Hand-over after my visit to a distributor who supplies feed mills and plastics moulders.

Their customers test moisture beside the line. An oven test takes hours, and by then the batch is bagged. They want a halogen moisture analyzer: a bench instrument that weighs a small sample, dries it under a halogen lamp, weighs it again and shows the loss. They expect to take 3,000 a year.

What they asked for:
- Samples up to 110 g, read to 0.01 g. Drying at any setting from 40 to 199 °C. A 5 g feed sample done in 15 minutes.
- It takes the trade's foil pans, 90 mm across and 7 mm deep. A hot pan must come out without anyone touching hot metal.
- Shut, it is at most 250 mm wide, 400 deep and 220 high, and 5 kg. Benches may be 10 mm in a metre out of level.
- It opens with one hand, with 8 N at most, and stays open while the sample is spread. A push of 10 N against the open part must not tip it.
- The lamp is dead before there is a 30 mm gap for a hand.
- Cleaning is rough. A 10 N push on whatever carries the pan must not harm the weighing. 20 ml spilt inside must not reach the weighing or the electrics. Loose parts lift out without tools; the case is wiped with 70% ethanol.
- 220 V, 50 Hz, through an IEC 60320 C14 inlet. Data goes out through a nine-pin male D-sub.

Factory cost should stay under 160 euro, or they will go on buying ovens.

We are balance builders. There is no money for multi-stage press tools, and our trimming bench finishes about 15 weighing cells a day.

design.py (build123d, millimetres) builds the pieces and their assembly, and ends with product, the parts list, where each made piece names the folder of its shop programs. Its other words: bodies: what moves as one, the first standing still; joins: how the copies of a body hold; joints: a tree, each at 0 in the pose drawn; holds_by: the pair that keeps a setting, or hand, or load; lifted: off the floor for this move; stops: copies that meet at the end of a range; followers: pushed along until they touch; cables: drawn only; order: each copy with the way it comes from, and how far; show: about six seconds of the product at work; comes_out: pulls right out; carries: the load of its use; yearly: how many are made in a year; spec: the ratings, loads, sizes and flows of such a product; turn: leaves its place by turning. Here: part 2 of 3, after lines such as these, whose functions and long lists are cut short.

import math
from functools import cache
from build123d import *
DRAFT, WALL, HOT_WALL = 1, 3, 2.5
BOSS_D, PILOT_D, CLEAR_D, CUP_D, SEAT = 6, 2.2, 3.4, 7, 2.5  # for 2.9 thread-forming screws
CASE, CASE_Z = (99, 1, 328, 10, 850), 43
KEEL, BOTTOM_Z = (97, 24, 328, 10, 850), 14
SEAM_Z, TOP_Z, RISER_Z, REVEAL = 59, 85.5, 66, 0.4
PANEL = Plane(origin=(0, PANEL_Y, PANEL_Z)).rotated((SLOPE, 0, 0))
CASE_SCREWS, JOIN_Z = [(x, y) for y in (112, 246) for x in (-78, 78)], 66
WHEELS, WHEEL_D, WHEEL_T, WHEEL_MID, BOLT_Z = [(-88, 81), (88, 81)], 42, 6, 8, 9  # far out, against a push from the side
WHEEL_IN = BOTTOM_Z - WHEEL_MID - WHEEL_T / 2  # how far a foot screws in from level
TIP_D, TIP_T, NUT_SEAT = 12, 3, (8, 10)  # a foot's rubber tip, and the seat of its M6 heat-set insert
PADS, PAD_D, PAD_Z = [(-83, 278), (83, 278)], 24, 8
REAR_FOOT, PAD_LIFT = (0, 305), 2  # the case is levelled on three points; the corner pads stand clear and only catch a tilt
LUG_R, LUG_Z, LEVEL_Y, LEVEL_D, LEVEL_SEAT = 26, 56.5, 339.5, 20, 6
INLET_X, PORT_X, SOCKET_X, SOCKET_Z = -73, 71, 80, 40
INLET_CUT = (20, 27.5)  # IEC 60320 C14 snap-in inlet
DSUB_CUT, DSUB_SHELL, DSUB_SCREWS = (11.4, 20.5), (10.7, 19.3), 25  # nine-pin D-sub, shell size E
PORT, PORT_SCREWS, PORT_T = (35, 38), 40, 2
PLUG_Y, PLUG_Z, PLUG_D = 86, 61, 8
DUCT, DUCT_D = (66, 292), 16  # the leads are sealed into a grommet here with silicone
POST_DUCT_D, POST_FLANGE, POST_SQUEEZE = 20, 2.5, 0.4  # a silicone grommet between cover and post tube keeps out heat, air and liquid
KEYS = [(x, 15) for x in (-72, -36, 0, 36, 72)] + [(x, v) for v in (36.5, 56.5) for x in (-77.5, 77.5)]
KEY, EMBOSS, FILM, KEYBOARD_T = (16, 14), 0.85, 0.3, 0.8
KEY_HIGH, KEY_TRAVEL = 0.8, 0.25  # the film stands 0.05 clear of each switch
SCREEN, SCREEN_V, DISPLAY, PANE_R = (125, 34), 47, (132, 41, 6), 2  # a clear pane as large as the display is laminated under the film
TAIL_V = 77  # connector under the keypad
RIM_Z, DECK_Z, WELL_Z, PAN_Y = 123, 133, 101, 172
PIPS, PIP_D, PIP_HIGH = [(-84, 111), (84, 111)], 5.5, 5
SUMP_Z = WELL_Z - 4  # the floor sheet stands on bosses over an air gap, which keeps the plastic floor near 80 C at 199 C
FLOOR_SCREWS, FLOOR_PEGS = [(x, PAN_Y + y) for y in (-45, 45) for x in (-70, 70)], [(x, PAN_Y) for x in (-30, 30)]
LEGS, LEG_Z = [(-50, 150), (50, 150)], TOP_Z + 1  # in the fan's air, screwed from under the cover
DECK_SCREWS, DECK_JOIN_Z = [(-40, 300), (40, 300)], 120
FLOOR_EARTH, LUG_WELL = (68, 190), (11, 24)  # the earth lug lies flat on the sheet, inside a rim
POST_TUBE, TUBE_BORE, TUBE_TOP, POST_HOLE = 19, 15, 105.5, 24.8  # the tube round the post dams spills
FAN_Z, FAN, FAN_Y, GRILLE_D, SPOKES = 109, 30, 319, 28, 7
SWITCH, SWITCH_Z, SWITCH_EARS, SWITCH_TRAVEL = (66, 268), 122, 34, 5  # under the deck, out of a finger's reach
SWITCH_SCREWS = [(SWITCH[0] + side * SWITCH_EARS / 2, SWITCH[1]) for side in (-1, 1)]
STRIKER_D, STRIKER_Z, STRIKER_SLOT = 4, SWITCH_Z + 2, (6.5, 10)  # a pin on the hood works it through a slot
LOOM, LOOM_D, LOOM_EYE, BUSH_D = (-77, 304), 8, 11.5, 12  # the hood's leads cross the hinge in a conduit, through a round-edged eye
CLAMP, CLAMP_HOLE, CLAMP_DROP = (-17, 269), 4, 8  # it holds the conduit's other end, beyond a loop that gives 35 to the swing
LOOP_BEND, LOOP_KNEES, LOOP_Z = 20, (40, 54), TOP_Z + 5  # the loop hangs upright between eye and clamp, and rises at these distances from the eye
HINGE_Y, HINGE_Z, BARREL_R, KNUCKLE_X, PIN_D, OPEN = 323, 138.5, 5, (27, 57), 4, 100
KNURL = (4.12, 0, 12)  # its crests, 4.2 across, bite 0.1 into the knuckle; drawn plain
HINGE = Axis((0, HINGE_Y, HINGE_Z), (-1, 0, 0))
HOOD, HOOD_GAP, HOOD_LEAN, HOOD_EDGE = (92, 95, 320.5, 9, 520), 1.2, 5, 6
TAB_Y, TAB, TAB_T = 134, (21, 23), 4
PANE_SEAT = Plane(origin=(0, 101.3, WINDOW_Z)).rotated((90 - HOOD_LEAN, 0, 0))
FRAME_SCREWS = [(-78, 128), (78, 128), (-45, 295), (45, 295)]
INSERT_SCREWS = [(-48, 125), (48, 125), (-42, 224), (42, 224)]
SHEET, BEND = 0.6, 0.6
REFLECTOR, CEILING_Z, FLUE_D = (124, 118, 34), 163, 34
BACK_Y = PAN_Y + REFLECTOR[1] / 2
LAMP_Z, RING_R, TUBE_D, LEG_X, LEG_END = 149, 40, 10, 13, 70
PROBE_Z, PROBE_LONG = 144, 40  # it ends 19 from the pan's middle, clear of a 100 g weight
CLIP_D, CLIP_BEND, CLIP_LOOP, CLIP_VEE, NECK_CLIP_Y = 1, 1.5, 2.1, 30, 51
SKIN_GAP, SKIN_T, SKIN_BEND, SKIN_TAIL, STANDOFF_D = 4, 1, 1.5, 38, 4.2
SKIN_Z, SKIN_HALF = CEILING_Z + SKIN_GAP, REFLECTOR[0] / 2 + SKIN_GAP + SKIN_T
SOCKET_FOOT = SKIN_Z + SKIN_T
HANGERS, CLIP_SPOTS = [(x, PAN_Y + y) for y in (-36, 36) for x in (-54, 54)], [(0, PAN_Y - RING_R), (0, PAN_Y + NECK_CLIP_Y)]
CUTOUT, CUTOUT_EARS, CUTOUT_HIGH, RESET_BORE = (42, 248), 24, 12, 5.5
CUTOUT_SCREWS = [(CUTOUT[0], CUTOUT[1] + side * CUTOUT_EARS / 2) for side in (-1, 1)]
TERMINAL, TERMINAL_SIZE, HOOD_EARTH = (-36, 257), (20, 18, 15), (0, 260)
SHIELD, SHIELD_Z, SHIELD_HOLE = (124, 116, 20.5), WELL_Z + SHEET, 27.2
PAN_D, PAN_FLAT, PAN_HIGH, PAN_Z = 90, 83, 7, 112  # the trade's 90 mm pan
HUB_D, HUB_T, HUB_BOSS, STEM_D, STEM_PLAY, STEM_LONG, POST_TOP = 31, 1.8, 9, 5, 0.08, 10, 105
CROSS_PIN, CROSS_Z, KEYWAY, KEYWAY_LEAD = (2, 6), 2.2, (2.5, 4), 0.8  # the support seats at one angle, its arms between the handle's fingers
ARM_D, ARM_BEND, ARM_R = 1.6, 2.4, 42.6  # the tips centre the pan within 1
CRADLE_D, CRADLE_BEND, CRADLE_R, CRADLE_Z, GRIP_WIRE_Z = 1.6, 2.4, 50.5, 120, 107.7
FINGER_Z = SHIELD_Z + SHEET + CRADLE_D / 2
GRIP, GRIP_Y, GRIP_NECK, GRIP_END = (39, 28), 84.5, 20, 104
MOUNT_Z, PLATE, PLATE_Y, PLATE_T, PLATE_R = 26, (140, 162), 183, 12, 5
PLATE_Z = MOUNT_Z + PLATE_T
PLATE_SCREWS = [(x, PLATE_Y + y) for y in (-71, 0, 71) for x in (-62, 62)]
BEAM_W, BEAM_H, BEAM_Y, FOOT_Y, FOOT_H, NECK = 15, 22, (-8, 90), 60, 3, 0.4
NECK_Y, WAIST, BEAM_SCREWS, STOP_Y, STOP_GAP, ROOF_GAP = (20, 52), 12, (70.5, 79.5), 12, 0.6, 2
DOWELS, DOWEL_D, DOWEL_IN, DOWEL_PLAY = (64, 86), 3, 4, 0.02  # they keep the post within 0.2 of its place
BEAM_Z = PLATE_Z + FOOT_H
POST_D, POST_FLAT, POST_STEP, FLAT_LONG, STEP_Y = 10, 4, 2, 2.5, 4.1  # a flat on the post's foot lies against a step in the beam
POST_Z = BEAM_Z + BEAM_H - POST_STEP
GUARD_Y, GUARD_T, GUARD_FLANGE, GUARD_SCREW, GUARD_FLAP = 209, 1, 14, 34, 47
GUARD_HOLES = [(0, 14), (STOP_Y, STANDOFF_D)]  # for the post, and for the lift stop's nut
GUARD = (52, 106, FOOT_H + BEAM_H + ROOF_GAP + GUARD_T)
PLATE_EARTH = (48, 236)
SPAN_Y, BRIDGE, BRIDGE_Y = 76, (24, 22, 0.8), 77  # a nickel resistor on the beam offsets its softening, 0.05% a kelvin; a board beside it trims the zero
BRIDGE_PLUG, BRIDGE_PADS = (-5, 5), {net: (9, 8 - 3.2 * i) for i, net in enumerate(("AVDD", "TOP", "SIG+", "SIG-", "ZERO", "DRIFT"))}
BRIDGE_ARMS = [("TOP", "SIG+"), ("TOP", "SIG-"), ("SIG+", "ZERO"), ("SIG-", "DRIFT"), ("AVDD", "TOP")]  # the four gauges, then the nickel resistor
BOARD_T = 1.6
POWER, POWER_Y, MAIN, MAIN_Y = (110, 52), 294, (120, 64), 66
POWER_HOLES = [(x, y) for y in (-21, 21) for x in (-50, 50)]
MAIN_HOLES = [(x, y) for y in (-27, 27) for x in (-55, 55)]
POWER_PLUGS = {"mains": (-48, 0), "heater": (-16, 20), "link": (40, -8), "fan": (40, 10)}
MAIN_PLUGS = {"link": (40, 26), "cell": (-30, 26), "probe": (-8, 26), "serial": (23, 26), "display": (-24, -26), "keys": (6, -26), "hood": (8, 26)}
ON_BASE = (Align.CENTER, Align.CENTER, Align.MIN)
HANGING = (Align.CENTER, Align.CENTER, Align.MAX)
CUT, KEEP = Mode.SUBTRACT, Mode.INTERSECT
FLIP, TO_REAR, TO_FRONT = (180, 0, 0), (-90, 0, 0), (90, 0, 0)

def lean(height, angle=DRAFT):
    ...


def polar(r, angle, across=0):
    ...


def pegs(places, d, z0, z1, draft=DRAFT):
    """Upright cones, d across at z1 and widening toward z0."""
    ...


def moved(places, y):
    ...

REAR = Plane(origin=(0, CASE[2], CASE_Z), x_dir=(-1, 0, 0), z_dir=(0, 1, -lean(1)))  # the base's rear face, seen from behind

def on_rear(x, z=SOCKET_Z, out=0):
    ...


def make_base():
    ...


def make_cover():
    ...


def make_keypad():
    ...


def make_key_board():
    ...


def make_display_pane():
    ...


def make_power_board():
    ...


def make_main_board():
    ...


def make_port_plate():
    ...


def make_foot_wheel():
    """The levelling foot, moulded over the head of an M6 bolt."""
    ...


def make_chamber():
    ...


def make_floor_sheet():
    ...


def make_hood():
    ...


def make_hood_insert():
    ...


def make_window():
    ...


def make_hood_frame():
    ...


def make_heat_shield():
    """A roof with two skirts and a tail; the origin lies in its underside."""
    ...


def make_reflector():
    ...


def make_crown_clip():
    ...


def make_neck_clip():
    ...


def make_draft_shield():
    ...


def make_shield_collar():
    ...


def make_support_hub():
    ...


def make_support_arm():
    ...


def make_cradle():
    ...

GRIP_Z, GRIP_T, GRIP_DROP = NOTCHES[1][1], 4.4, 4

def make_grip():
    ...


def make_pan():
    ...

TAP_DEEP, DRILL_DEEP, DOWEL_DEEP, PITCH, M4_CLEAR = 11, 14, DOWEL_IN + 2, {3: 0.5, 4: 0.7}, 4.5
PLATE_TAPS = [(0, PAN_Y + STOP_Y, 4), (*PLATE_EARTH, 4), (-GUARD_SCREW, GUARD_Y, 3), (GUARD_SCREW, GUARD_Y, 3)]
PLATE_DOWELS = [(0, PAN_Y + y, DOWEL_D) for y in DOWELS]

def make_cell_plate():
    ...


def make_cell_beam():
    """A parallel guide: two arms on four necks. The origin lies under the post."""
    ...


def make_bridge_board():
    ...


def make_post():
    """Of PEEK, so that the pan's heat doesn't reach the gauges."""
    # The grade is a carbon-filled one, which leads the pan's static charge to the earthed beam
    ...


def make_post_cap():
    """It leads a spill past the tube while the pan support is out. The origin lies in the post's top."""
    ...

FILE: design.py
def make_cell_guard():
    """An earthed hat section over the beam, whose roof carries the stop against lifting; a flap shuts it toward the warm power board."""
    width, length, height = GUARD
    a, b = width / 2, width / 2 + GUARD_FLANGE
    with BuildPart() as p:
        with BuildSketch(Plane.XZ) as s:
            half = [(b, 0), (b, GUARD_T), (a, GUARD_T), (a, height), (-a, height), (-a, GUARD_T), (-b, GUARD_T), (-b, 0)]
            Polygon(*half, (GUARD_T - a, 0), (GUARD_T - a, height - GUARD_T), (a - GUARD_T, height - GUARD_T), (a - GUARD_T, 0), align=None)
            for level, r in ((0, 2), (GUARD_T, 1), (height - GUARD_T, 1), (height, 2)):
                fillet([v for v in s.vertices() if abs(v.Y - level) < 0.01 and a - GUARD_T - 0.01 < abs(v.X) < a + 0.01], r * GUARD_T)
        extrude(amount=length / 2, both=True)
        with BuildSketch(Plane.YZ):
            RectangleRounded(length + 4 * GUARD_T, 2 * height, 2 * GUARD_T)
            RectangleRounded(length + 2 * GUARD_T, 2 * (height - GUARD_T), GUARD_T, mode=CUT)
            with Locations((0, GUARD_T)):
                Rectangle(length, height, align=Align.MIN, mode=KEEP)
        extrude(amount=GUARD_FLAP / 2, both=True)
        for y, d in GUARD_HOLES:
            add(pegs([(0, PAN_Y + y - GUARD_Y)], d, 0, height, 0), mode=CUT)
        with GridLocations(2 * GUARD_SCREW, 0, 2, 1):
            Cylinder(CLEAR_D / 2, 2 * GUARD_T, mode=CUT)
    return p.part


# ---------------------------------------------------------------- bought parts
def stack(*steps):
    """Round steps (d, z0, z1), or square ones (length, width, z0, z1), on one axis."""
    with BuildPart() as p:
        for *size, z0, z1 in steps:
            with BuildSketch(Plane.XY.offset(z0)):
                Circle(size[0] / 2) if len(size) == 1 else Rectangle(*size)
            extrude(amount=z1 - z0)
    return p.part


def make_screw(d, length, head, high, pointed=False):
    with BuildPart() as p:
        add(stack((d, -length, 0), (head, 0, high)))
        fillet(p.edges().sort_by(Axis.Z)[-1], high / 2)
        chamfer(p.edges().sort_by(Axis.Z)[0], d * (0.4 if pointed else 0.12))
        with Locations((0, 0, high)), PolarLocations(0, 2, 0, 180):
            Box(d, d / 4, high, mode=CUT)
    return p.part


def make_nut(d, flats, high):
    with BuildPart() as p:
        with BuildSketch():
            RegularPolygon(flats / 2, 6, major_radius=False)
            if d:
                Circle(d / 2, mode=CUT)
        extrude(amount=high)
    return p.part


def make_pin(d, length, lead_in):
    with BuildPart() as p:
        Cylinder(d / 2, length, align=ON_BASE)
        chamfer(p.edges().filter_by(GeomType.CIRCLE), lead_in)
    return p.part


def make_socket_screw(d, length, head):
    return stack((d, -length, 0), (head, 0, d)) - Pos(0, 0, d / 2) * make_nut(0, 0.75 * d, d)


def make_grommet(hole, bore, flange):
    return stack((hole + 4, 0, flange), (hole, -WALL, 0), (hole + 4, -WALL - 2, -WALL)) - stack((bore, -6, 3))


def make_foot_bolt():
    return make_nut(0, 10, 4) + stack((6, -25, 0))


def make_jack_screw():
    return make_nut(2.8, 4.8, 5) + stack((3, -6, 0.5))


def make_lamp():
    bend_y = math.sqrt((RING_R + TUBE_D) ** 2 - (LEG_X + TUBE_D) ** 2)
    meet = Vector(LEG_X + TUBE_D, bend_y) * (RING_R / (RING_R + TUBE_D))
    with BuildPart() as p:
        with BuildLine():
            Line((LEG_X, LEG_END - 2), (LEG_X, bend_y))
            TangentArc((LEG_X, bend_y), meet, tangent=(0, -1))
            ThreePointArc(meet, (RING_R, 0), (0, -RING_R))
            mirror(about=Plane.YZ)
        with BuildSketch(Plane((LEG_X, LEG_END - 2, 0), z_dir=(0, 1, 0))):
            Circle(TUBE_D / 2)
        sweep()
        with Locations([Location((x, LEG_END, 0), (90, 0, 0)) for x in (-LEG_X, LEG_X)]):
            Cylinder(TUBE_D / 2 + 0.5, 14, align=ON_BASE)  # ceramic bases
    return p.part


def make_probe():
    return make_nut(0, 10, 3) + stack((4, -PROBE_LONG, -6), (6, -6, 0), (5, 3, 12))


def make_cutout():
    with BuildPart() as p:
        with BuildSketch():
            SlotCenterToCenter(CUTOUT_EARS, 7, rotation=90)
            with GridLocations(0, CUTOUT_EARS, 1, 2):
                Circle(1.6, mode=CUT)
        extrude(amount=0.6)
        add(stack((15.8, 0, CUTOUT_HIGH), (30, 4.8, 9, 9.8), (3, CUTOUT_HIGH, CUTOUT_HIGH + 4)))  # body, tabs and reset button
    return p.part


def make_terminal():
    return stack((*TERMINAL_SIZE[:2], 0, TERMINAL_SIZE[2])) - stack((CLEAR_D, 0, 4), (7, 4, TERMINAL_SIZE[2]))


def barbs(span, z, width):
    """Feature: two snap barbs on the ends of a body, whose shoulders lie at z."""
    with BuildPart() as p:
        with BuildSketch(Plane.YZ):
            Polygon((-span / 2 - 0.7, z), (-span / 2, z - 5), (span / 2, z - 5), (span / 2 + 0.7, z), align=None)
        extrude(amount=width / 2, both=True)
    return p.part


INLET_PINS = [(-2, -7), (-2, 7), (2, 0)]  # IEC 60320 C14: live, neutral, earth


def make_inlet():
    length, width = INLET_CUT[0] - 0.3, INLET_CUT[1] - 0.3
    with BuildPart() as p:
        add([stack((24, 30.5, 0, 2), (length, width, -17, 0)), barbs(width, -WALL, 8)])
        with BuildSketch(Plane.XY.offset(2)) as s:
            Rectangle(16.3, 24.4)
            chamfer(s.vertices().group_by(Axis.X)[-1], 4.5)
        extrude(amount=-17, mode=CUT)
        for (x, y), long in zip(INLET_PINS, (12, 12, 15)):
            with Locations((x, y, -25)):
                Box(4, 2, 10 + long, align=ON_BASE)
    return p.part


def make_dsub():
    with BuildPart() as p:
        add(stack((12.5, 31, 0, 1)))
        with BuildSketch():
            RectangleRounded(*DSUB_SHELL, 2.5)
        extrude(amount=-6)
        with BuildSketch(Plane.XY.offset(1)) as s:
            Trapezoid(18.6, 9.2, 80, rotation=90)
            fillet(s.vertices(), 2.5)
            offset(amount=-0.4, mode=CUT)
            with Locations([(x, 2.77 * (i - (n - 1) / 2)) for x, n in ((1.42, 5), (-1.42, 4)) for i in range(n)]):
                Circle(0.5)
        extrude(amount=6)
        with GridLocations(0, DSUB_SCREWS, 1, 2):
            Cylinder(1.6, 2, mode=CUT)
    return p.part


SWITCH_TABS = [(x, 14, z) for x in (-9, 0, 9) for z in (-16, -7)]  # in pairs: two mains poles, and the signal contact


def make_switch():
    with BuildPart() as p:
        add(stack((26, 14, -20, 0), (SWITCH_EARS + 8, 8, -2, 0)))
        add(stack((6.2, -10, 2), (8.2, -10, -1)), mode=CUT)
        with GridLocations(SWITCH_EARS, 0, 2, 1):
            Hole(CLEAR_D / 2)
        with Locations(SWITCH_TABS):
            Box(0.8, 7, 4.8, align=(Align.CENTER, Align.MAX, Align.CENTER))
    return p.part


def make_fan():
    with BuildPart() as p:
        add(stack((FAN, FAN, 0, 10)))
        Hole(FAN / 2 - 0.8)
        with GridLocations(24, 24, 2, 2):
            Hole(1.6)
        add(stack((15, 0, 1.5), (FAN, 2, 0, 1.5), (2, FAN, 0, 1.5), (3, 0, 8)))
    return p.part


def make_rotor():
    with BuildPart() as p:
        add(stack((15, 2, 9.5)))
        with Locations((0, 0, 5.7)), PolarLocations(10, 7):
            Box(6.5, 8, 0.7, rotation=(40, 0, 0))
        add(stack((3.1, 0, 8.1)), mode=CUT)
    return p.part


def make_plug():
    with BuildPart() as p:
        add(stack((14, 0, 0.8), (PLUG_D - 0.1, -WALL, 0)))
        with Locations((0, 0, -WALL)):
            Cone(PLUG_D / 2 - 0.5, PLUG_D / 2 + 0.4, 2.5, align=HANGING)
        add(stack((PLUG_D - 2.2, -6, -0.2)), mode=CUT)
    return p.part


def make_cable_clamp():
    """A push-mount tie; the origin lies on the face that it stands on."""
    with BuildPart() as p:
        add(stack((CLAMP_HOLE - 0.1, -HOT_WALL, CLAMP_DROP - LOOM_D / 2), (8, 0, 1)))
        with Locations((0, 0, -HOT_WALL)):
            Cone(CLAMP_HOLE / 2 - 0.8, CLAMP_HOLE / 2 + 0.4, 3, align=HANGING)
        with Locations(Location((0, 0, CLAMP_DROP), TO_FRONT)):
            Cylinder(LOOM_D / 2 + 1.2, 4.5)
            Cylinder(LOOM_D / 2 - 0.1, 4.5, mode=CUT)
    return p.part


def make_loom_bush():
    """It snaps into the hood frame from below, and grips the conduit."""
    with BuildPart() as p:
        add(stack((BUSH_D + 3, -2, 0), (BUSH_D - 0.1, 0, HOT_WALL)))
        with Locations((0, 0, HOT_WALL)):
            Cone(BUSH_D / 2 + 0.4, BUSH_D / 2 - 0.6, 4, align=ON_BASE)
        Hole(LOOM_D / 2 - 0.1)
    return p.part


def at(places, z, turn=(0, 0, 0)):
    return [Location((x, y, z), turn) for x, y in places]


UNDER_FILM = PANEL.offset(-FILM).location
GAUGES = [(0, PAN_Y + y) for y in NECK_Y]
FOILS = [(0, y, z) for z in (BEAM_Z + BEAM_H, BEAM_Z) for _, y in GAUGES] + [(0, PAN_Y + SPAN_Y, BEAM_Z + BEAM_H)]
ON_BEAM = Plane(origin=(-BEAM_W / 2, PAN_Y + BRIDGE_Y, BEAM_Z + (BEAM_H - FOOT_H) / 2), x_dir=(0, -1, 0), z_dir=(-1, 0, 0))
LOOP_WAY = Vector(CLAMP) - Vector(LOOM)
LOOP = Plane((*LOOM, 0), x_dir=LOOP_WAY, z_dir=LOOP_WAY.cross(Axis.Z.direction))
PORT_SPOTS = [(PORT_X, SOCKET_Z + s * PORT_SCREWS / 2) for s in (-1, 1)]
JACK_SPOTS = [(SOCKET_X, SOCKET_Z + s * DSUB_SCREWS / 2) for s in (-1, 1)]

if __name__ == "__main__":
    tapping, long_tapping = [make_screw(2.9, length, 5.5, 2.4, True) for length in (9.5, 19)]
    m3, long_m3 = [make_screw(3, length, 5.6, 2.4) for length in (6, 8)]
    nut, m4_nut, wheel, arm = make_nut(3, 5.5, 2.4), make_nut(4, 7, 3.2), make_foot_wheel(), make_support_arm()
    foil = stack((5, 8, 0, 0.5))  # gauges and nickel resistor, each under its coat of silicone
    key_switch, key_button = stack((5.2, 5.2, 0, 0.5)) - stack((4, 0.15, 1)), stack((3.9, 0.15 + KEY_TRAVEL, KEY_HIGH))
    assembly = Compound(children=[
        Location() * make_base(),  # Base-1
        *[place * (stack((NUT_SEAT[0], -NUT_SEAT[1], 0)) - stack((6, -NUT_SEAT[1], 0))) for place in at(WHEELS, BOTTOM_Z, FLIP)],  # Foot insert
        *[place * wheel for place in at(WHEELS, 0)],  # Foot wheel
        *[place * make_foot_bolt() for place in at(WHEELS, BOLT_Z, FLIP)],  # Foot bolt
        *[place * stack((TIP_D, -TIP_T, 0)) for place in at(WHEELS, TIP_T)],  # Foot tip
        Location((*REAR_FOOT, PAD_Z)) * stack((20, -PAD_Z, 0)),  # Rubber foot-1
        *[place * stack((20, PAD_LIFT - PAD_Z, 0)) for place in at(PADS, PAD_Z)],  # Corner pad
        Location((0, LEVEL_Y, LUG_Z - LEVEL_SEAT)) * (stack((LEVEL_D, 0, 8.5)) - stack((13, 2, 9))),  # Level-1
        Location((0, LEVEL_Y, LUG_Z - LEVEL_SEAT)) * stack((13, 2, 8.5)),  # Level vial-1
        on_rear(INLET_X) * make_inlet(),  # Mains inlet-1
        on_rear(PORT_X) * make_port_plate(),  # Port plate-1
        on_rear(SOCKET_X, out=PORT_T) * make_dsub(),  # Serial socket-1
        *[on_rear(x, z, PORT_T + 1) * make_jack_screw() for x, z in JACK_SPOTS],  # Jack screw
        *[on_rear(x, z, -2.4) * nut for x, z in JACK_SPOTS],  # Jack nut
        *[on_rear(x, z, PORT_T) * long_m3 for x, z in PORT_SPOTS],  # Port screw
        *[on_rear(x, z, -WALL - 2.4) * nut for x, z in PORT_SPOTS],  # Port nut
        Location((0, 0, MOUNT_Z)) * make_cell_plate(),  # Cell plate-1
        Location((0, PAN_Y, BEAM_Z)) * make_cell_beam(),  # Cell beam-1
        *[place * foil for place in at(GAUGES, BEAM_Z + BEAM_H) + at(GAUGES, BEAM_Z, FLIP)],  # Strain gauge
        Location(FOILS[-1]) * foil,  # Span resistor-1
        ON_BEAM.location * make_bridge_board(),  # Bridge board-1
        *[Location((x, y, MOUNT_Z)) * make_pin(d, PLATE_T + DOWEL_IN, 0.3) for x, y, d in PLATE_DOWELS],  # Beam dowel
        *[place * make_socket_screw(4, 20, 7) for place in at([(0, PAN_Y + y) for y in BEAM_SCREWS], MOUNT_Z, FLIP)],  # Beam screw
        Location((0, PAN_Y + STOP_Y, BEAM_Z - STOP_GAP - 20), FLIP) * stack((4, -20, 0)),  # Overload screw-1
        Location((0, PAN_Y + STOP_Y, MOUNT_Z - 3.2)) * m4_nut,  # Lock nut-1
        Location((0, PAN_Y, BEAM_Z), FLIP) * make_socket_screw(4, 30, 7),  # Post screw-1
        Location((0, PAN_Y, POST_Z)) * make_post(),  # Post-1
        Location((0, PAN_Y, POST_TOP)) * make_post_cap(),  # Post cap-1
        Location((0, PAN_Y + STOP_Y, PLATE_Z + GUARD[2])) * (stack((6.3, 0, 1.5), (STANDOFF_D, -0.9, 0)) - stack((3, -1, 2))),  # Lift stop nut-1
        Location((0, PAN_Y + STOP_Y, BEAM_Z + BEAM_H + STOP_GAP + 6)) * stack((3, -6, 0)),  # Lift stop screw-1
        Location((0, GUARD_Y, PLATE_Z)) * make_cell_guard(),  # Cell guard-1
        *[place * m3 for place in at([(x, GUARD_Y) for x in (-GUARD_SCREW, GUARD_SCREW)], PLATE_Z + GUARD_T)],  # Guard screw
        Location((*PLATE_EARTH, MOUNT_Z), FLIP) * make_screw(4, 25, 8, 3.1),  # Earth stud-1
        *[Location((*PLATE_EARTH, PLATE_Z + z)) * m4_nut for z in (0, 3.2)],  # Earth stud nut
        *[place * long_tapping for place in at(PLATE_SCREWS, PLATE_Z)],  # Plate screw
        Location((0, POWER_Y, MOUNT_Z)) * make_power_board(),  # Power board-1
        Location((0, MAIN_Y, MOUNT_Z)) * make_main_board(),  # Main board-1
        *[place * tapping for place in at(moved(POWER_HOLES, POWER_Y) + moved(MAIN_HOLES, MAIN_Y), MOUNT_Z + BOARD_T)],  # Board screw
        Location() * make_cover(),  # Cover-1
        *[place * tapping for place in at(CASE_SCREWS, JOIN_Z - SEAT, FLIP)],  # Case screw
        Location((CASE[0] - lean(PLUG_Z - CASE_Z), PLUG_Y, PLUG_Z), (0, 90 - DRAFT, 0)) * make_plug(),  # Side plug-1
        Location((*DUCT, TOP_Z)) * make_grommet(DUCT_D, 8, 2),  # Grommet-1
        Location((0, PAN_Y, TOP_Z)) * make_grommet(POST_DUCT_D, TUBE_BORE, POST_FLANGE),  # Post grommet-1
        Location((0, FAN_Y - 5, TOP_Z)) * stack((20, 10, 0, FAN_Z - FAN / 2 - TOP_Z + 0.3)),  # Fan pad-1
        UNDER_FILM * Location((0, SCREEN_V, -KEYBOARD_T)) * stack((*DISPLAY[:2], -DISPLAY[2], 0)),  # Display-1
        UNDER_FILM * Location((0, SCREEN_V, -KEYBOARD_T)) * make_display_pane(),  # Display pane-1
        UNDER_FILM * Location((0, 0, -KEYBOARD_T)) * make_key_board(),  # Key board-1
        *[UNDER_FILM * place * key_switch for place in at(KEYS, 0)],  # Key switch
        *[UNDER_FILM * place * key_button for place in at(KEYS, 0)],  # Key button
        UNDER_FILM * make_keypad(),  # Keypad-1
        Location() * make_chamber(),  # Chamber-1
        Location((0, FAN_Y, FAN_Z), TO_FRONT) * make_fan(),  # Fan-1
        Location((0, FAN_Y, FAN_Z), TO_FRONT) * make_rotor(),  # Fan rotor-1
        Location((*SWITCH, SWITCH_Z)) * make_switch(),  # Hood switch-1
        Location((*SWITCH, SWITCH_Z)) * stack((6, -9, STRIKER_Z - SWITCH_Z), (8, -2 - SWITCH_TRAVEL, -1 - SWITCH_TRAVEL)),  # Switch plunger-1
        *[place * tapping for place in at(SWITCH_SCREWS, SWITCH_Z - 2, FLIP)],  # Switch screw
        Plane((*CLAMP, DECK_Z - HOT_WALL), x_dir=LOOP.z_dir, z_dir=(0, 0, -1)).location * make_cable_clamp(),  # Cable clamp-1
        *[place * tapping for place in at(DECK_SCREWS, DECK_JOIN_Z - SEAT, FLIP) + at(LEGS, LEG_Z - SEAT, FLIP)],  # Deck screw
        Location((0, 0, WELL_Z)) * make_floor_sheet(),  # Floor sheet-1
        *[place * tapping for place in at(FLOOR_SCREWS, SHIELD_Z)],  # Floor screw
        Location((*FLOOR_EARTH, SHIELD_Z)) * m3,  # Floor earth screw-1
        Location((*FLOOR_EARTH, WELL_Z - 2.4)) * nut,  # Floor earth nut-1
        Location((KNUCKLE_X[1], HINGE_Y, HINGE_Z), (0, -90, 0)) * (make_pin(PIN_D, 2 * KNUCKLE_X[1], 0.8) + stack(KNURL)),  # Hinge pin-1
        Location() * make_hood(),  # Hood-1
        Location() * make_hood_insert(),  # Hood insert-1
        PANE_SEAT.location * make_window(),  # Window-1
        Location((0, 0, SKIN_Z)) * make_heat_shield(),  # Heat shield-1
        *[place * tapping for place in at(INSERT_SCREWS, SKIN_Z, FLIP)],  # Heat shield screw
        *[place * (stack((STANDOFF_D, 0, SKIN_T + SKIN_GAP)) - stack((3, 0, 6))) for place in at(HANGERS + CLIP_SPOTS, SOCKET_FOOT, FLIP)],  # Stand-off
        Location((0, PAN_Y, CEILING_Z), (0, 180, 0)) * make_reflector(),  # Reflector-1
        *[place * m3 for place in at(HANGERS, CEILING_Z - SHEET, FLIP)],  # Reflector screw
        Location((0, PAN_Y, LAMP_Z)) * make_lamp(),  # Lamp-1
        Location((*CLIP_SPOTS[0], LAMP_Z)) * make_crown_clip(),  # Crown clip-1
        Location((*CLIP_SPOTS[1], LAMP_Z), (0, 0, 90)) * make_neck_clip(),  # Neck clip-1
        *[place * m3 for place in at(CLIP_SPOTS, CEILING_Z - SHEET - CLIP_D, FLIP)],  # Clip screw
        Location((0, BACK_Y, PROBE_Z), (-90, 0, 30)) * make_probe(),  # Probe-1
        Location((0, BACK_Y - SHEET, PROBE_Z), (90, 0, 30)) * make_nut(6, 10, 3),  # Probe nut-1
        Location((*CUTOUT, SKIN_Z), FLIP) * make_cutout(),  # Cut-out-1
        *[place * m3 for place in at(CUTOUT_SCREWS, SKIN_Z - 0.6, FLIP)],  # Cut-out screw
        *[place * nut for place in at(CUTOUT_SCREWS, SOCKET_FOOT)],  # Cut-out nut
        Location((*TERMINAL, SKIN_Z), FLIP) * make_terminal(),  # Lamp terminal-1
        Location((*TERMINAL, SKIN_Z - 4), FLIP) * long_m3,  # Terminal screw-1
        Location((*TERMINAL, SOCKET_FOOT)) * nut,  # Terminal nut-1
        Location((*HOOD_EARTH, SOCKET_FOOT)) * m3,  # Hood earth screw-1
        Location((*HOOD_EARTH, SKIN_Z - 2.4)) * nut,  # Hood earth nut-1
        Location() * make_hood_frame(),  # Hood frame-1
        Location((*LOOM, DECK_Z + PIP_HIGH)) * make_loom_bush(),  # Conduit bush-1
        *[place * tapping for place in at(FRAME_SCREWS, CEILING_Z - SEAT, FLIP)],  # Frame screw
        Location((0, PAN_Y, SHIELD_Z)) * make_draft_shield(),  # Draft shield-1
        Location((0, PAN_Y, SHIELD_Z + SHEET)) * make_shield_collar(),  # Shield collar-1
        Location((0, PAN_Y, POST_TOP)) * make_support_hub(),  # Support hub-1
        Location((0, PAN_Y + POST_D / 2 - 0.5, POST_TOP - CROSS_Z), TO_FRONT) * make_pin(*CROSS_PIN, 0.2),  # Cross pin-1
        *[Location((0, PAN_Y, PAN_Z - ARM_D / 2), (0, 0, turn)) * arm for turn in (60, 180, 300)],  # Support arm
        Location((0, PAN_Y, 0)) * make_cradle(),  # Cradle-1
        Location() * make_grip(),  # Grip-1
        Location((0, PAN_Y, PAN_Z)) * make_pan(),  # Pan-1
    ])


# ---------------------------------------------------------------- product
def copies(name, count):
    return [f"{name}-{i + 1}" for i in range(count)]


def made(name, material, finish, **words):
    return {name: {"folder": name.lower().replace(" ", "_"), "material": material, "finish": finish, **words}}


def bought(what, *names, **words):
    return {name: {"bought": what, **words} for name in names}


def put(names, way, travel=30, **words):
    return {"put": [names] if isinstance(names, str) else names, "from": list(way), "travel": travel, **words}


def group(name, first, *steps):
    return {"group": name, "steps": [{"put": [first]}, *steps]}


def lead(d, colour, *points):
    """A cable through points (x, y, z); one that rides in the hood has a fourth word."""
    spots = [Vector(p[:3]) for p in points]
    ways = [(spots[min(i + 1, len(spots) - 1)] - spots[max(i - 1, 0)]).normalized() for i in range(len(spots))]
    return {"d": d, "finish": f"{colour} plastic", "through": [[p[3] if p[3:] else "frame", list(p[:3]), list(w)] for p, w in zip(points, ways)]}


def plug_at(plugs, name, y, pin=(0, 0), high=18):
    """A cable's end on a board's connector, and a point above it."""
    u, v = plugs[name]
    return [(u + pin[0], y + v + pin[1], MOUNT_Z + BOARD_T + z) for z in (0.5, high)]


def grommet(core):
    """Upward through the grommet; cores 0 to 4 are thick, 5 to 8 thin."""
    u, v = polar(2.6, (0, 58, 116, 174, 232, 277, 315)[core]) if core < 7 else polar(0.65, 180 * core)
    return [(DUCT[0] + u, DUCT[1] + v, TOP_Z + z) for z in (-12, -5, 2, 7)]


def conduit(u=0, v=0):
    """From the clamp round the slack loop, up through the eye and into the hood's bush; u, v: a core's place inside it."""
    (low, high), z = LOOP_KNEES, DECK_Z - HOT_WALL - CLAMP_DROP
    loop = FilletPolyline((LOOP_WAY.length + 8, z), (high, z), (low, LOOP_Z), (0, LOOP_Z), (0, DECK_Z - 3), radius=LOOP_BEND).wire()
    spots = [loop @ (i / 20) + (loop % (i / 20)).cross(Axis.Z.direction) * v for i in range(21)] + [Vector(v, DECK_Z + z) for z in (4, 13)]
    points = [tuple(LOOP.from_local_coords((spot.X, spot.Y, -u))) for spot in spots]
    return points[:-2] + in_hood(*points[-2:])


def to_hood(core, *end):
    u, v = polar(1.75, 90 * core)
    return [(x, y + u, z + v) for x, y, z in ((40, 283, 115), (24, 269, 119), (6, 261, 122))] + conduit(u, v) + in_hood(*end)


def in_hood(*points):
    return [(*p, "hood") for p in points]


def from_behind(x, y, z):
    return [(x, y + 10, z), (x, y, z)]


UP, DOWN, FRONT, BACK, RIGHT, LEFT = (0, 0, 1), (0, 0, -1), (0, -1, 0), (0, 1, 0), (1, 0, 0), (-1, 0, 0)
NORMAL, OUT = tuple(PANEL.z_dir), tuple(REAR.z_dir)
IN = tuple(-REAR.z_dir)
IVORY, BLACK, STEEL, STAINLESS = "#d6d4cb plastic", "#1d2022 plastic", "stainless steel", "stainless steel 304"
LIVE, NEUTRAL, EARTH = [tuple((on_rear(INLET_X) * Location((x, y, -25))).position) for x, y in INLET_PINS]
STUD_FOOT, STUD = (*PLATE_EARTH, PLATE_Z + 1), (*PLATE_EARTH, PLATE_Z + 6)
POLES = [from_behind(SWITCH[0] + x, SWITCH[1] + y, SWITCH_Z + z) for x, y, z in SWITCH_TABS]
CUTOUT_TABS = [(CUTOUT[0] + x, CUTOUT[1], SKIN_Z - 9.4) for x in (-15, 15)]
WAYS = [[(TERMINAL[0] + x, TERMINAL[1] + side * TERMINAL_SIZE[1] / 2, SKIN_Z - 10) for side in (-1, 1)] for x in (-6.5, 6.5)]  # lamp's end, supply's end
KEY_NAMES = [f"{name} key" for name in ("reset", "start", "tare", "enter", "power", "mode", "down", "menu", "up")]
FREE_LIFT = PAN_Z - FINGER_Z - CRADLE_D / 2  # the handle rises so far before it takes the pan
LIFT = {"handle": 260, "pan": 260 - FREE_LIFT, "support": 55, "shield": 30}
OPENED = {"hood": OPEN}
HOOD_FORCE = [[0, 4.4], [20, 3.8], [50, 2.3], [82, 0], [OPEN, -1.5]]  # its weight, at a tab
HANDLE_FORCE = [[0, 0.16], [FREE_LIFT, 0.16], [FREE_LIFT + 1, 0.23], [LIFT["handle"], 0.23]]
TAB_AT, GRIP_AT = [HOOD[0] + 12, TAB_Y, RIM_Z + HOOD_GAP], [0, GRIP_Y - 6, GRIP_Z - GRIP_DROP + GRIP_T]
MAINS, HEATER = [plug_at(POWER_PLUGS, "mains", POWER_Y, (0, v), 26) for v in (4, -4)], [plug_at(POWER_PLUGS, "heater", POWER_Y, (u, 0), 26) for u in (-4, 4)]
LAMP_ENDS = [(x, PAN_Y + LEG_END, LAMP_Z) for x in (-LEG_X, LEG_X)]


def key_top(key):
    return list(PANEL.from_local_coords((*key, EMBOSS)))


def to_main(name):
    return plug_at(MAIN_PLUGS, name, MAIN_Y)[::-1]


def on_bridge(spot, *heights):
    return [tuple(ON_BEAM.from_local_coords((*spot, BRIDGE[2] + z))) for z in heights]


def under_panel(v, depth):
    return tuple(PANEL.from_local_coords((0, v, -FILM - KEYBOARD_T - depth)))


def lifts(name, first=(), **words):
    """A piece that its weight keeps in place; it is taken out upward, after those that lie over it."""
    return {"name": name, "type": "slide", "on": "frame", "moves": name, "at": [0, PAN_Y, PAN_Z], "axis": UP, "range": [0, LIFT[name]],
            "comes_out": True, "lifts_off": True, "holds_by": "hand", "after": {**OPENED, **{other: LIFT[other] for other in first}}, **words}


def act(name, joint, grip, spot, by, curve):
    return {"act": name, "joint": joint, "from": curve[0][0], "to": curve[-1][0], "grip": grip, "at": spot, "hold": "Base-1", "by": by, "curve": curve, "source": "worked"}


product = {
    "name": "Halogen moisture analyzer, 110 g",
    "yearly": 3000,
    "pieces": {
        **made("Base", "ABS V0", IVORY), **made("Cover", "ABS V0", IVORY), **made("Port plate", "ABS V0", BLACK), **made("Foot wheel", "ABS", IVORY),
        **made("Chamber", "PBT-GF30 V0", IVORY), **made("Hood", "PBT-GF30 V0", IVORY), **made("Hood frame", "PBT-GF30 V0", IVORY),
        **made("Hood insert", "PPS-GF40", BLACK), **made("Grip", "PPS-GF40", BLACK),
        **made("Window", "borosilicate glass 3.3", "clear"), **made("Keypad", "PET", "#d0d1d4 plastic", flexible=True), **made("Display pane", "PET", "clear"),
        **made("Heat shield", "aluminium 5052-H32", "aluminium"),
        **made("Reflector", STAINLESS, "chrome"), **made("Floor sheet", STAINLESS, STEEL), **made("Draft shield", STAINLESS, STEEL), **made("Shield collar", STAINLESS, STEEL),
        # The reflector is polished, not plated, and clips, arms and cradle are of hard-drawn wire
        **made("Crown clip", STAINLESS, STEEL, flexible=True), **made("Neck clip", STAINLESS, STEEL, flexible=True),
        **made("Support hub", STAINLESS, STEEL), **made("Support arm", STAINLESS, STEEL), **made("Cradle", STAINLESS, STEEL), **made("Pan", "aluminium 1050-H14", "aluminium"),
        **made("Cell plate", "mild steel S235", "zinc steel", threads=[{"male": False, "d": d, "pitch": PITCH[d], "from": [x, y, 0], "to": [x, y, PLATE_T]} for x, y, d in PLATE_TAPS]),
        **made("Cell beam", "aluminium 7075-T6", "aluminium"), **made("Cell guard", "galvanised steel DX51D", "zinc steel"),
        **made("Post", "PEEK", BLACK, threads=[{"male": False, "d": 4, "pitch": 0.7, "from": [0, 0, 0], "to": [0, 0, TAP_DEEP]}]),
        **made("Post cap", "PEEK", BLACK),
        **made("Power board", "FR4", "green plastic"), **made("Main board", "FR4", "green plastic"), **made("Key board", "FR4", "green plastic"), **made("Bridge board", "FR4", "green plastic"),
        **bought("TAPPING 2.9x19", "Plate screw", finish=STEEL),
        **bought("TAPPING 2.9x9.5", "Board screw", "Case screw", "Deck screw", "Floor screw", "Frame screw", "Switch screw", "Heat shield screw", finish=STEEL),
        **bought("ISO7045 M3x8", "Port screw", "Terminal screw", finish=STEEL),
        **bought("ISO7045 M3x6", "Guard screw", "Floor earth screw", "Reflector screw", "Clip screw", "Cut-out screw", "Hood earth screw", finish=STEEL),
        **bought("ISO4032 M3", "Jack nut", "Port nut", "Floor earth nut", "Terminal nut", "Cut-out nut", "Hood earth nut", finish=STEEL),
        **bought("ISO4762 M4x20", "Beam screw"), **bought("ISO4762 M4x30", "Post screw"), **bought("ISO7045 M4x25", "Earth stud"),
        **bought("ISO4032 M4", "Lock nut", "Earth stud nut"), **bought("ISO4026 M4x20", "Overload screw"), **bought("ISO4026 M3x6", "Lift stop screw"),
        **bought("CLINCH M3", "Lift stop nut"), **bought("STANDOFF M3x5", "Stand-off", finish=STEEL), **bought("ISO2338 3x16", "Beam dowel"), **bought("ISO2338 2x6", "Cross pin", finish=STEEL),
        **bought("ISO4035 M6", "Probe nut", finish=STEEL), **bought("knurled hinge pin 4 x 114, knurl 4.2 x 12", "Hinge pin", finish=STEEL, material=STAINLESS),
        **bought("heat-set insert M6 x 10, knurl 8.7, for a hole of 8", "Foot insert", finish="brass", material="brass C360", threads=[{"male": False, "d": 6, "pitch": 1, "from": [0, 0, 0], "to": [0, 0, -NUT_SEAT[1]]}]),
        **bought("ISO4017 M6x25", "Foot bolt"), **bought("FOOT 12x3", "Foot tip"), **bought("FOOT 20x8", "Rubber foot"), **bought("FOOT 20x6", "Corner pad"),
        **bought("bull's-eye level 20 x 8.5", "Level", finish=BLACK, material="ABS", grams=2), **bought("bull's-eye level 20 x 8.5", "Level vial", finish="clear", material="acrylic", grams=1),
        **bought("mains inlet IEC 60320 C14, snap-in, 250 V 10 A", "Mains inlet", finish=BLACK, material="PA6-GF30 V0", grams=9),
        **bought("D-sub 9 male connector, solder cups", "Serial socket", finish="zinc steel", grams=6),
        **bought("D-sub jack screw M3 x 6", "Jack screw", finish="chrome", material="brass C360", threads=[{"male": True, "d": 3, "pitch": 0.5, "from": [0, 0, 0], "to": [0, 0, -6]}]),
        **bought("blanking plug 8, head 14", "Side plug", finish="#0d7a6c plastic", material="LDPE", flexible=True),
        **bought("push-mount cable tie, heat-stabilised, for a hole of 4", "Cable clamp", finish="white plastic", material="PA6", flexible=True),
        **bought("cable grommet, hole 16, panel 3, bore 8", "Grommet", finish="black rubber", material="silicone"),
        **bought("cable grommet, hole 20, panel 3, bore 15", "Post grommet", finish="black rubber", material="silicone"),
        **bought("strain-relief grommet, hole 12, panel 2.5, for a conduit of 8", "Conduit bush", finish="black rubber", material="silicone"),
        **bought("self-adhesive foam pad 20 x 10, 12 thick before it is squeezed", "Fan pad", finish="black rubber", material="foam"),
        **bought("ceramic terminal block, two poles, 250 V 16 A", "Lamp terminal", finish="white plastic", material="ceramic", grams=14),
        **bought("foil strain gauge 350 ohm, encapsulated, matched to aluminium", "Strain gauge", finish="#c98a2b plastic", grams=0.03),
        **bought("bondable nickel foil resistor 36 ohm, encapsulated", "Span resistor", finish="#c98a2b plastic", grams=0.03),
        **bought("segment LCD module 132 x 41 with LED backlight, 5 V 0.3 W", "Display", finish="#bcd0f5 plastic", material="glass", grams=55),

        **bought("snap-dome tactile switch 5.2 x 5.2 x 0.8, 1.6 N", "Key switch", "Key button", finish=STEEL, grams=0.04),
        **bought("fan 30 x 30 x 10, 5 V 0.6 W", "Fan", "Fan rotor", finish=BLACK, material="PBT-GF30 V0", grams=4),
        **bought("door interlock switch, two poles 250 V 10 A and an isolated signal contact, spring return 2 N", "Hood switch", "Switch plunger", finish=BLACK, material="PBT-GF30 V0"),
        **bought("halogen ring lamp 90, 220 V 400 W", "Lamp", finish="clear", material="quartz glass", grams=30),
        **bought("Pt1000 temperature sensor 4 x 40, M6", "Probe", finish=STEEL, material=STAINLESS, grams=8, threads=[{"male": True, "d": 6, "pitch": 1, "from": [0, 0, 0], "to": [0, 0, -6]}]),
        **bought("thermal cut-out 250 V 10 A, 170 C, manual reset", "Cut-out", finish="white plastic", material="ceramic", grams=7),
    },
    "bodies": {
        "frame": ["Base-1"],
        "hood": ["Hood-1", "Hood insert-1", "Window-1", "Heat shield-1", "Reflector-1", "Lamp-1", "Crown clip-1", "Neck clip-1", "Probe-1", "Probe nut-1", "Cut-out-1", "Lamp terminal-1", "Terminal screw-1", "Terminal nut-1",
                 "Hood earth screw-1", "Hood earth nut-1", "Hood frame-1", "Conduit bush-1", *copies("Stand-off", 6), *copies("Heat shield screw", 4), *copies("Reflector screw", 4), *copies("Frame screw", 4),
                 *copies("Clip screw", 2), *copies("Cut-out screw", 2), *copies("Cut-out nut", 2)],
        "shield": ["Draft shield-1", "Shield collar-1"], "support": ["Support hub-1", "Cross pin-1", *copies("Support arm", 3)], "handle": ["Cradle-1", "Grip-1"], "pan": ["Pan-1"],
        "left foot": ["Foot wheel-1", "Foot bolt-1", "Foot tip-1"], "right foot": ["Foot wheel-2", "Foot bolt-2", "Foot tip-2"], "plunger": ["Switch plunger-1"], "rotor": ["Fan rotor-1"],
        **{name: [button] for name, button in zip(KEY_NAMES, copies("Key button", 9))},
    },
    "joins": [
        # The foot inserts are knurled and sunk in hot; the cell's screws and stops have thread lock
        *[[f"Foot wheel-{i}", f"Foot bolt-{i}", "overmould"] for i in (1, 2)], *[[f"Foot tip-{i}", f"Foot wheel-{i}", "glue"] for i in (1, 2)], ["Grip-1", "Cradle-1", "overmould"],
        *[[name, "Base-1", "glue"] for name in ("Level-1", "Rubber foot-1", *copies("Corner pad", 2))], *[[name, "Base-1", "press"] for name in copies("Foot insert", 2)],
        ["Mains inlet-1", "Base-1", "snap"], ["Side plug-1", "Cover-1", "snap"], ["Grommet-1", "Cover-1", "snap"], ["Post grommet-1", "Cover-1", "snap"],
        ["Cable clamp-1", "Chamber-1", "snap"], ["Conduit bush-1", "Hood frame-1", "snap"], ["Fan pad-1", "Cover-1", "glue"],
        *[[name, "Cell beam-1", "glue"] for name in (*copies("Strain gauge", 4), "Span resistor-1", "Bridge board-1")],
        *[[name, "Cell plate-1", "press"] for name in copies("Beam dowel", 2)], ["Lift stop nut-1", "Cell guard-1", "press"], ["Cross pin-1", "Support hub-1", "press"],
        ["Post cap-1", "Post-1", "glue"],  # with silicone, which seals the keyway
        ["Display-1", "Cover-1", "glue"], ["Key board-1", "Cover-1", "glue"], ["Keypad-1", "Key board-1", "glue"], ["Keypad-1", "Display pane-1", "glue"], *[[name, "Key board-1", "solder"] for name in copies("Key switch", 9)],
        ["Hinge pin-1", "Chamber-1", "press"], *[[name, "Heat shield-1", "press"] for name in copies("Stand-off", 6)],
        ["Window-1", "Hood insert-1", "glue"], ["Crown clip-1", "Lamp-1", "clamp"], ["Neck clip-1", "Lamp-1", "clamp"],  # the window lies in heat-proof silicone
        ["Shield collar-1", "Draft shield-1", "weld"], *[[name, "Support hub-1", "weld"] for name in copies("Support arm", 3)],  # projection welds
    ],
    "joints": [
        {"name": "hood", "type": "hinge", "on": "frame", "moves": "hood", "at": list(HINGE.position), "axis": list(HINGE.direction), "range": [0, OPEN], "holds_by": "hand"},
        lifts("pan", loose=True), lifts("handle", loose=True), lifts("support", ["handle"]), lifts("shield", ["handle", "support"]),
        *[{"name": name, "type": "screw", "on": "frame", "moves": name, "at": [*spot, BOLT_Z], "axis": UP, "pitch": 1, "range": [-22 * 360, WHEEL_IN * 360], "comes_out": True, "lifted": True} for name, spot in zip(("left foot", "right foot"), WHEELS)],
        {"name": "plunger", "type": "slide", "on": "frame", "moves": "plunger", "at": [*SWITCH, SWITCH_Z], "axis": UP, "range": [0, SWITCH_TRAVEL]},
        {"name": "fan", "type": "hinge", "on": "frame", "moves": "rotor", "at": [0, FAN_Y, FAN_Z], "axis": BACK},
        *[{"name": name, "type": "slide", "on": "frame", "moves": name, "at": key_top(key), "axis": list(-PANEL.z_dir), "range": [0, KEY_TRAVEL]} for name, key in zip(KEY_NAMES, KEYS)],
    ],
    "stops": [{"joint": "hood", "at": 0, "between": ["Hood frame-1", "Chamber-1"]}, {"joint": "hood", "at": OPEN, "between": ["Hood-1", "Chamber-1"]},
              *[{"joint": name, "at": WHEEL_IN * 360, "between": [f"Foot wheel-{i}", "Base-1"]} for i, name in ((1, "left foot"), (2, "right foot"))],
              *[{"joint": name, "at": 0, "between": pair} for name, pair in (("handle", ["Cradle-1", "Draft shield-1"]), ("support", ["Support hub-1", "Post-1"]), ("shield", ["Draft shield-1", "Floor sheet-1"]))]],
    "followers": [{"joint": "plunger", "between": ["Switch plunger-1", "Hood frame-1"], "toward": 1}, {"joint": "pan", "between": ["Pan-1", "Cradle-1"], "toward": -1}],
    "cables": [
        # Mains: inlet, fuse, hood switch, cut-out, lamp, the switch's second pole, triac. The hood's leads are of 250 C fluoropolymer wire, the lamp's tails
        # of glass-braided nickel. Plate, floor sheet and heat shield have an earth stud each, and the incoming earth has a nut of its own.
        # Lugs, toothed washers and the insulated push-on ends are left out
        lead(2.4, "brown", LIVE, (-70, 296, 38), (-60, 298, 52), *MAINS[0][::-1]), lead(2.4, "blue", NEUTRAL, (-70, 296, 49), (-58, 290, 58), *MAINS[1][::-1]),
        lead(2.4, "green", EARTH, (-75, 292, 42), (-66, 274, 54), (-30, 270, 66), (30, 270, 66), (44, 250, 48), STUD_FOOT),
        lead(2.4, "green", STUD, (56, 250, 52), (62, 280, 64), *grommet(4), (62, 270, 92), (64, 240, 90), (62, 214, 90), (FLOOR_EARTH[0], FLOOR_EARTH[1] + 13, SUMP_Z), (*FLOOR_EARTH, WELL_Z - 2)),
        lead(2.4, "green", STUD, (58, 246, 50), (68, 280, 62), *grommet(0), (62, 297, 100), (50, 293, 110), *to_hood(0, (-72, 298, 158), (-54, 283, 162), (-16, 281, 163), *from_behind(*HOOD_EARTH, SKIN_Z - 2))),
        lead(2.4, "brown", *HEATER[0], (0, 304, 62), (50, 292, 66), *grommet(3), *POLES[0]),
        lead(2.4, "brown", *POLES[1][::-1], (48, 291, 117), *to_hood(1, (-70, 298, 155), (-52, 285, 157), (0, 283, 157), (58, 274, 157), (73, 262, 157), (68, 251, 157), CUTOUT_TABS[1])),
        lead(2.4, "brown", *in_hood(CUTOUT_TABS[0], (18, 258, 157), (0, 276, 157), *from_behind(*WAYS[1][1]))),
        lead(2.4, "blue", *HEATER[1], (6, 310, 60), (52, 298, 66), *grommet(2), *POLES[2]),
        lead(2.4, "blue", *POLES[3][::-1], (58, 297, 113), (49, 288, 112), *to_hood(2, (-73, 294, 154), (-56, 282, 154), *from_behind(*WAYS[0][1]))),
        *[lead(2.4, "white", *in_hood(way[0], (way[0][0], BACK_Y + 9, z + 3), (x - 12, y + dy, z), (x, y + dy, z), (x, y, z))) for way, (x, y, z), dy in zip(WAYS, LAMP_ENDS, (4, 12))],
        lead(LOOM_D, "black", *conduit()),
        lead(2.4, "grey", *to_main("probe")[::-1], (40, 130, 54), (62, 240, 58), (72, 290, 62), *grommet(1), (62, 293, 99), (51, 288, 105), *to_hood(3, (-76, 296, 152), (-60, 283, 148), (-12, 272, 146), *from_behind(0, BACK_Y + 12, PROBE_Z))),
        *[lead(1.2, "yellow", *plug_at(MAIN_PLUGS, "hood", MAIN_Y, (u, 0)), (48 + u, 130, 54), (66 + u, 236, 62), (68 + u, 284, 66), *grommet(core), *pole) for u, core, pole in zip((-1.25, 1.25), (7, 8), POLES[4:])],
        *[lead(1.2, colour, *plug_at(POWER_PLUGS, "fan", POWER_Y, (0, v)), (62, 288 + v, 62), *grommet(core), (48, 284 + v, 91), (28, 294 + v, 90), (20, 312 + v, 89), (FAN / 2 - 1.5, FAN_Y - 5 + v, FAN_Z - FAN / 2))
          for colour, v, core in (("red", -1.25, 5), ("black", 1.25, 6))],
        lead(3, "grey", *plug_at(POWER_PLUGS, "link", POWER_Y), (36, 256, 46), (35, 220, 46), (46, 130, 46), *to_main("link")),
        lead(3, "grey", (SOCKET_X, CASE[2] - 4, SOCKET_Z), (SOCKET_X - 2, 300, 42), (67, 262, 44), (64, 220, 44), (60, 130, 44), (40, 106, 51), *to_main("serial")),
        lead(3, "grey", under_panel(SCREEN_V, DISPLAY[2]), under_panel(SCREEN_V, DISPLAY[2] + 9), (-16, 46, 41), (-24, 41, 37), to_main("display")[1]),
        lead(3, "grey", under_panel(TAIL_V, 0), under_panel(TAIL_V, 12), (4, 66, 42), (6, 44, 40), to_main("keys")[1]),
        # The foils' fine leads are glued along the beam to the bridge board at its fixed end
        *[lead(0.4, "red", (0, y + v, z + out), (-BEAM_W / 2, y + v, z + out), (-BEAM_W / 2 - 1.5, y + v + 2, z - 2 * out), *on_bridge(BRIDGE_PADS[net], 2, 0))
          for (_, y, z), nets in zip(FOILS, BRIDGE_ARMS) for out in [math.copysign(0.5, z - BEAM_Z - 1)] for v, net in zip((-2, 2), nets)],
        lead(3, "grey", *on_bridge(BRIDGE_PLUG, 0.5, 9), (-20, 236, 48), (-20, 200, 42), (-20, 150, 42), *to_main("cell")),
    ],
    "carries": [{"on": ["Pan-1"], "newtons": 1.1}],
    "order": [
        # Foot wheels and grip are moulded over their metal, not pushed on. On the bench the hood is pinned and wired before the case
        # is closed, and shield, support, handle and pan go in last, with the hood open
        {"put": ["Base-1"]}, put(copies("Foot insert", 2) + copies("Corner pad", 2) + ["Rubber foot-1"], DOWN),
        *[step for i in (1, 2) for step in (group(f"foot {i}", f"Foot bolt-{i}", put(f"Foot wheel-{i}", DOWN), put(f"Foot tip-{i}", DOWN)), put(f"@foot {i}", DOWN))],
        put(["Level-1", "Level vial-1"], UP), put("Mains inlet-1", OUT),
        group("port", "Port plate-1", put("Serial socket-1", OUT), put(copies("Jack screw", 2), OUT), put(copies("Jack nut", 2), IN)), put("@port", OUT),
        put(copies("Port screw", 2), OUT), put(copies("Port nut", 2), IN, 8),
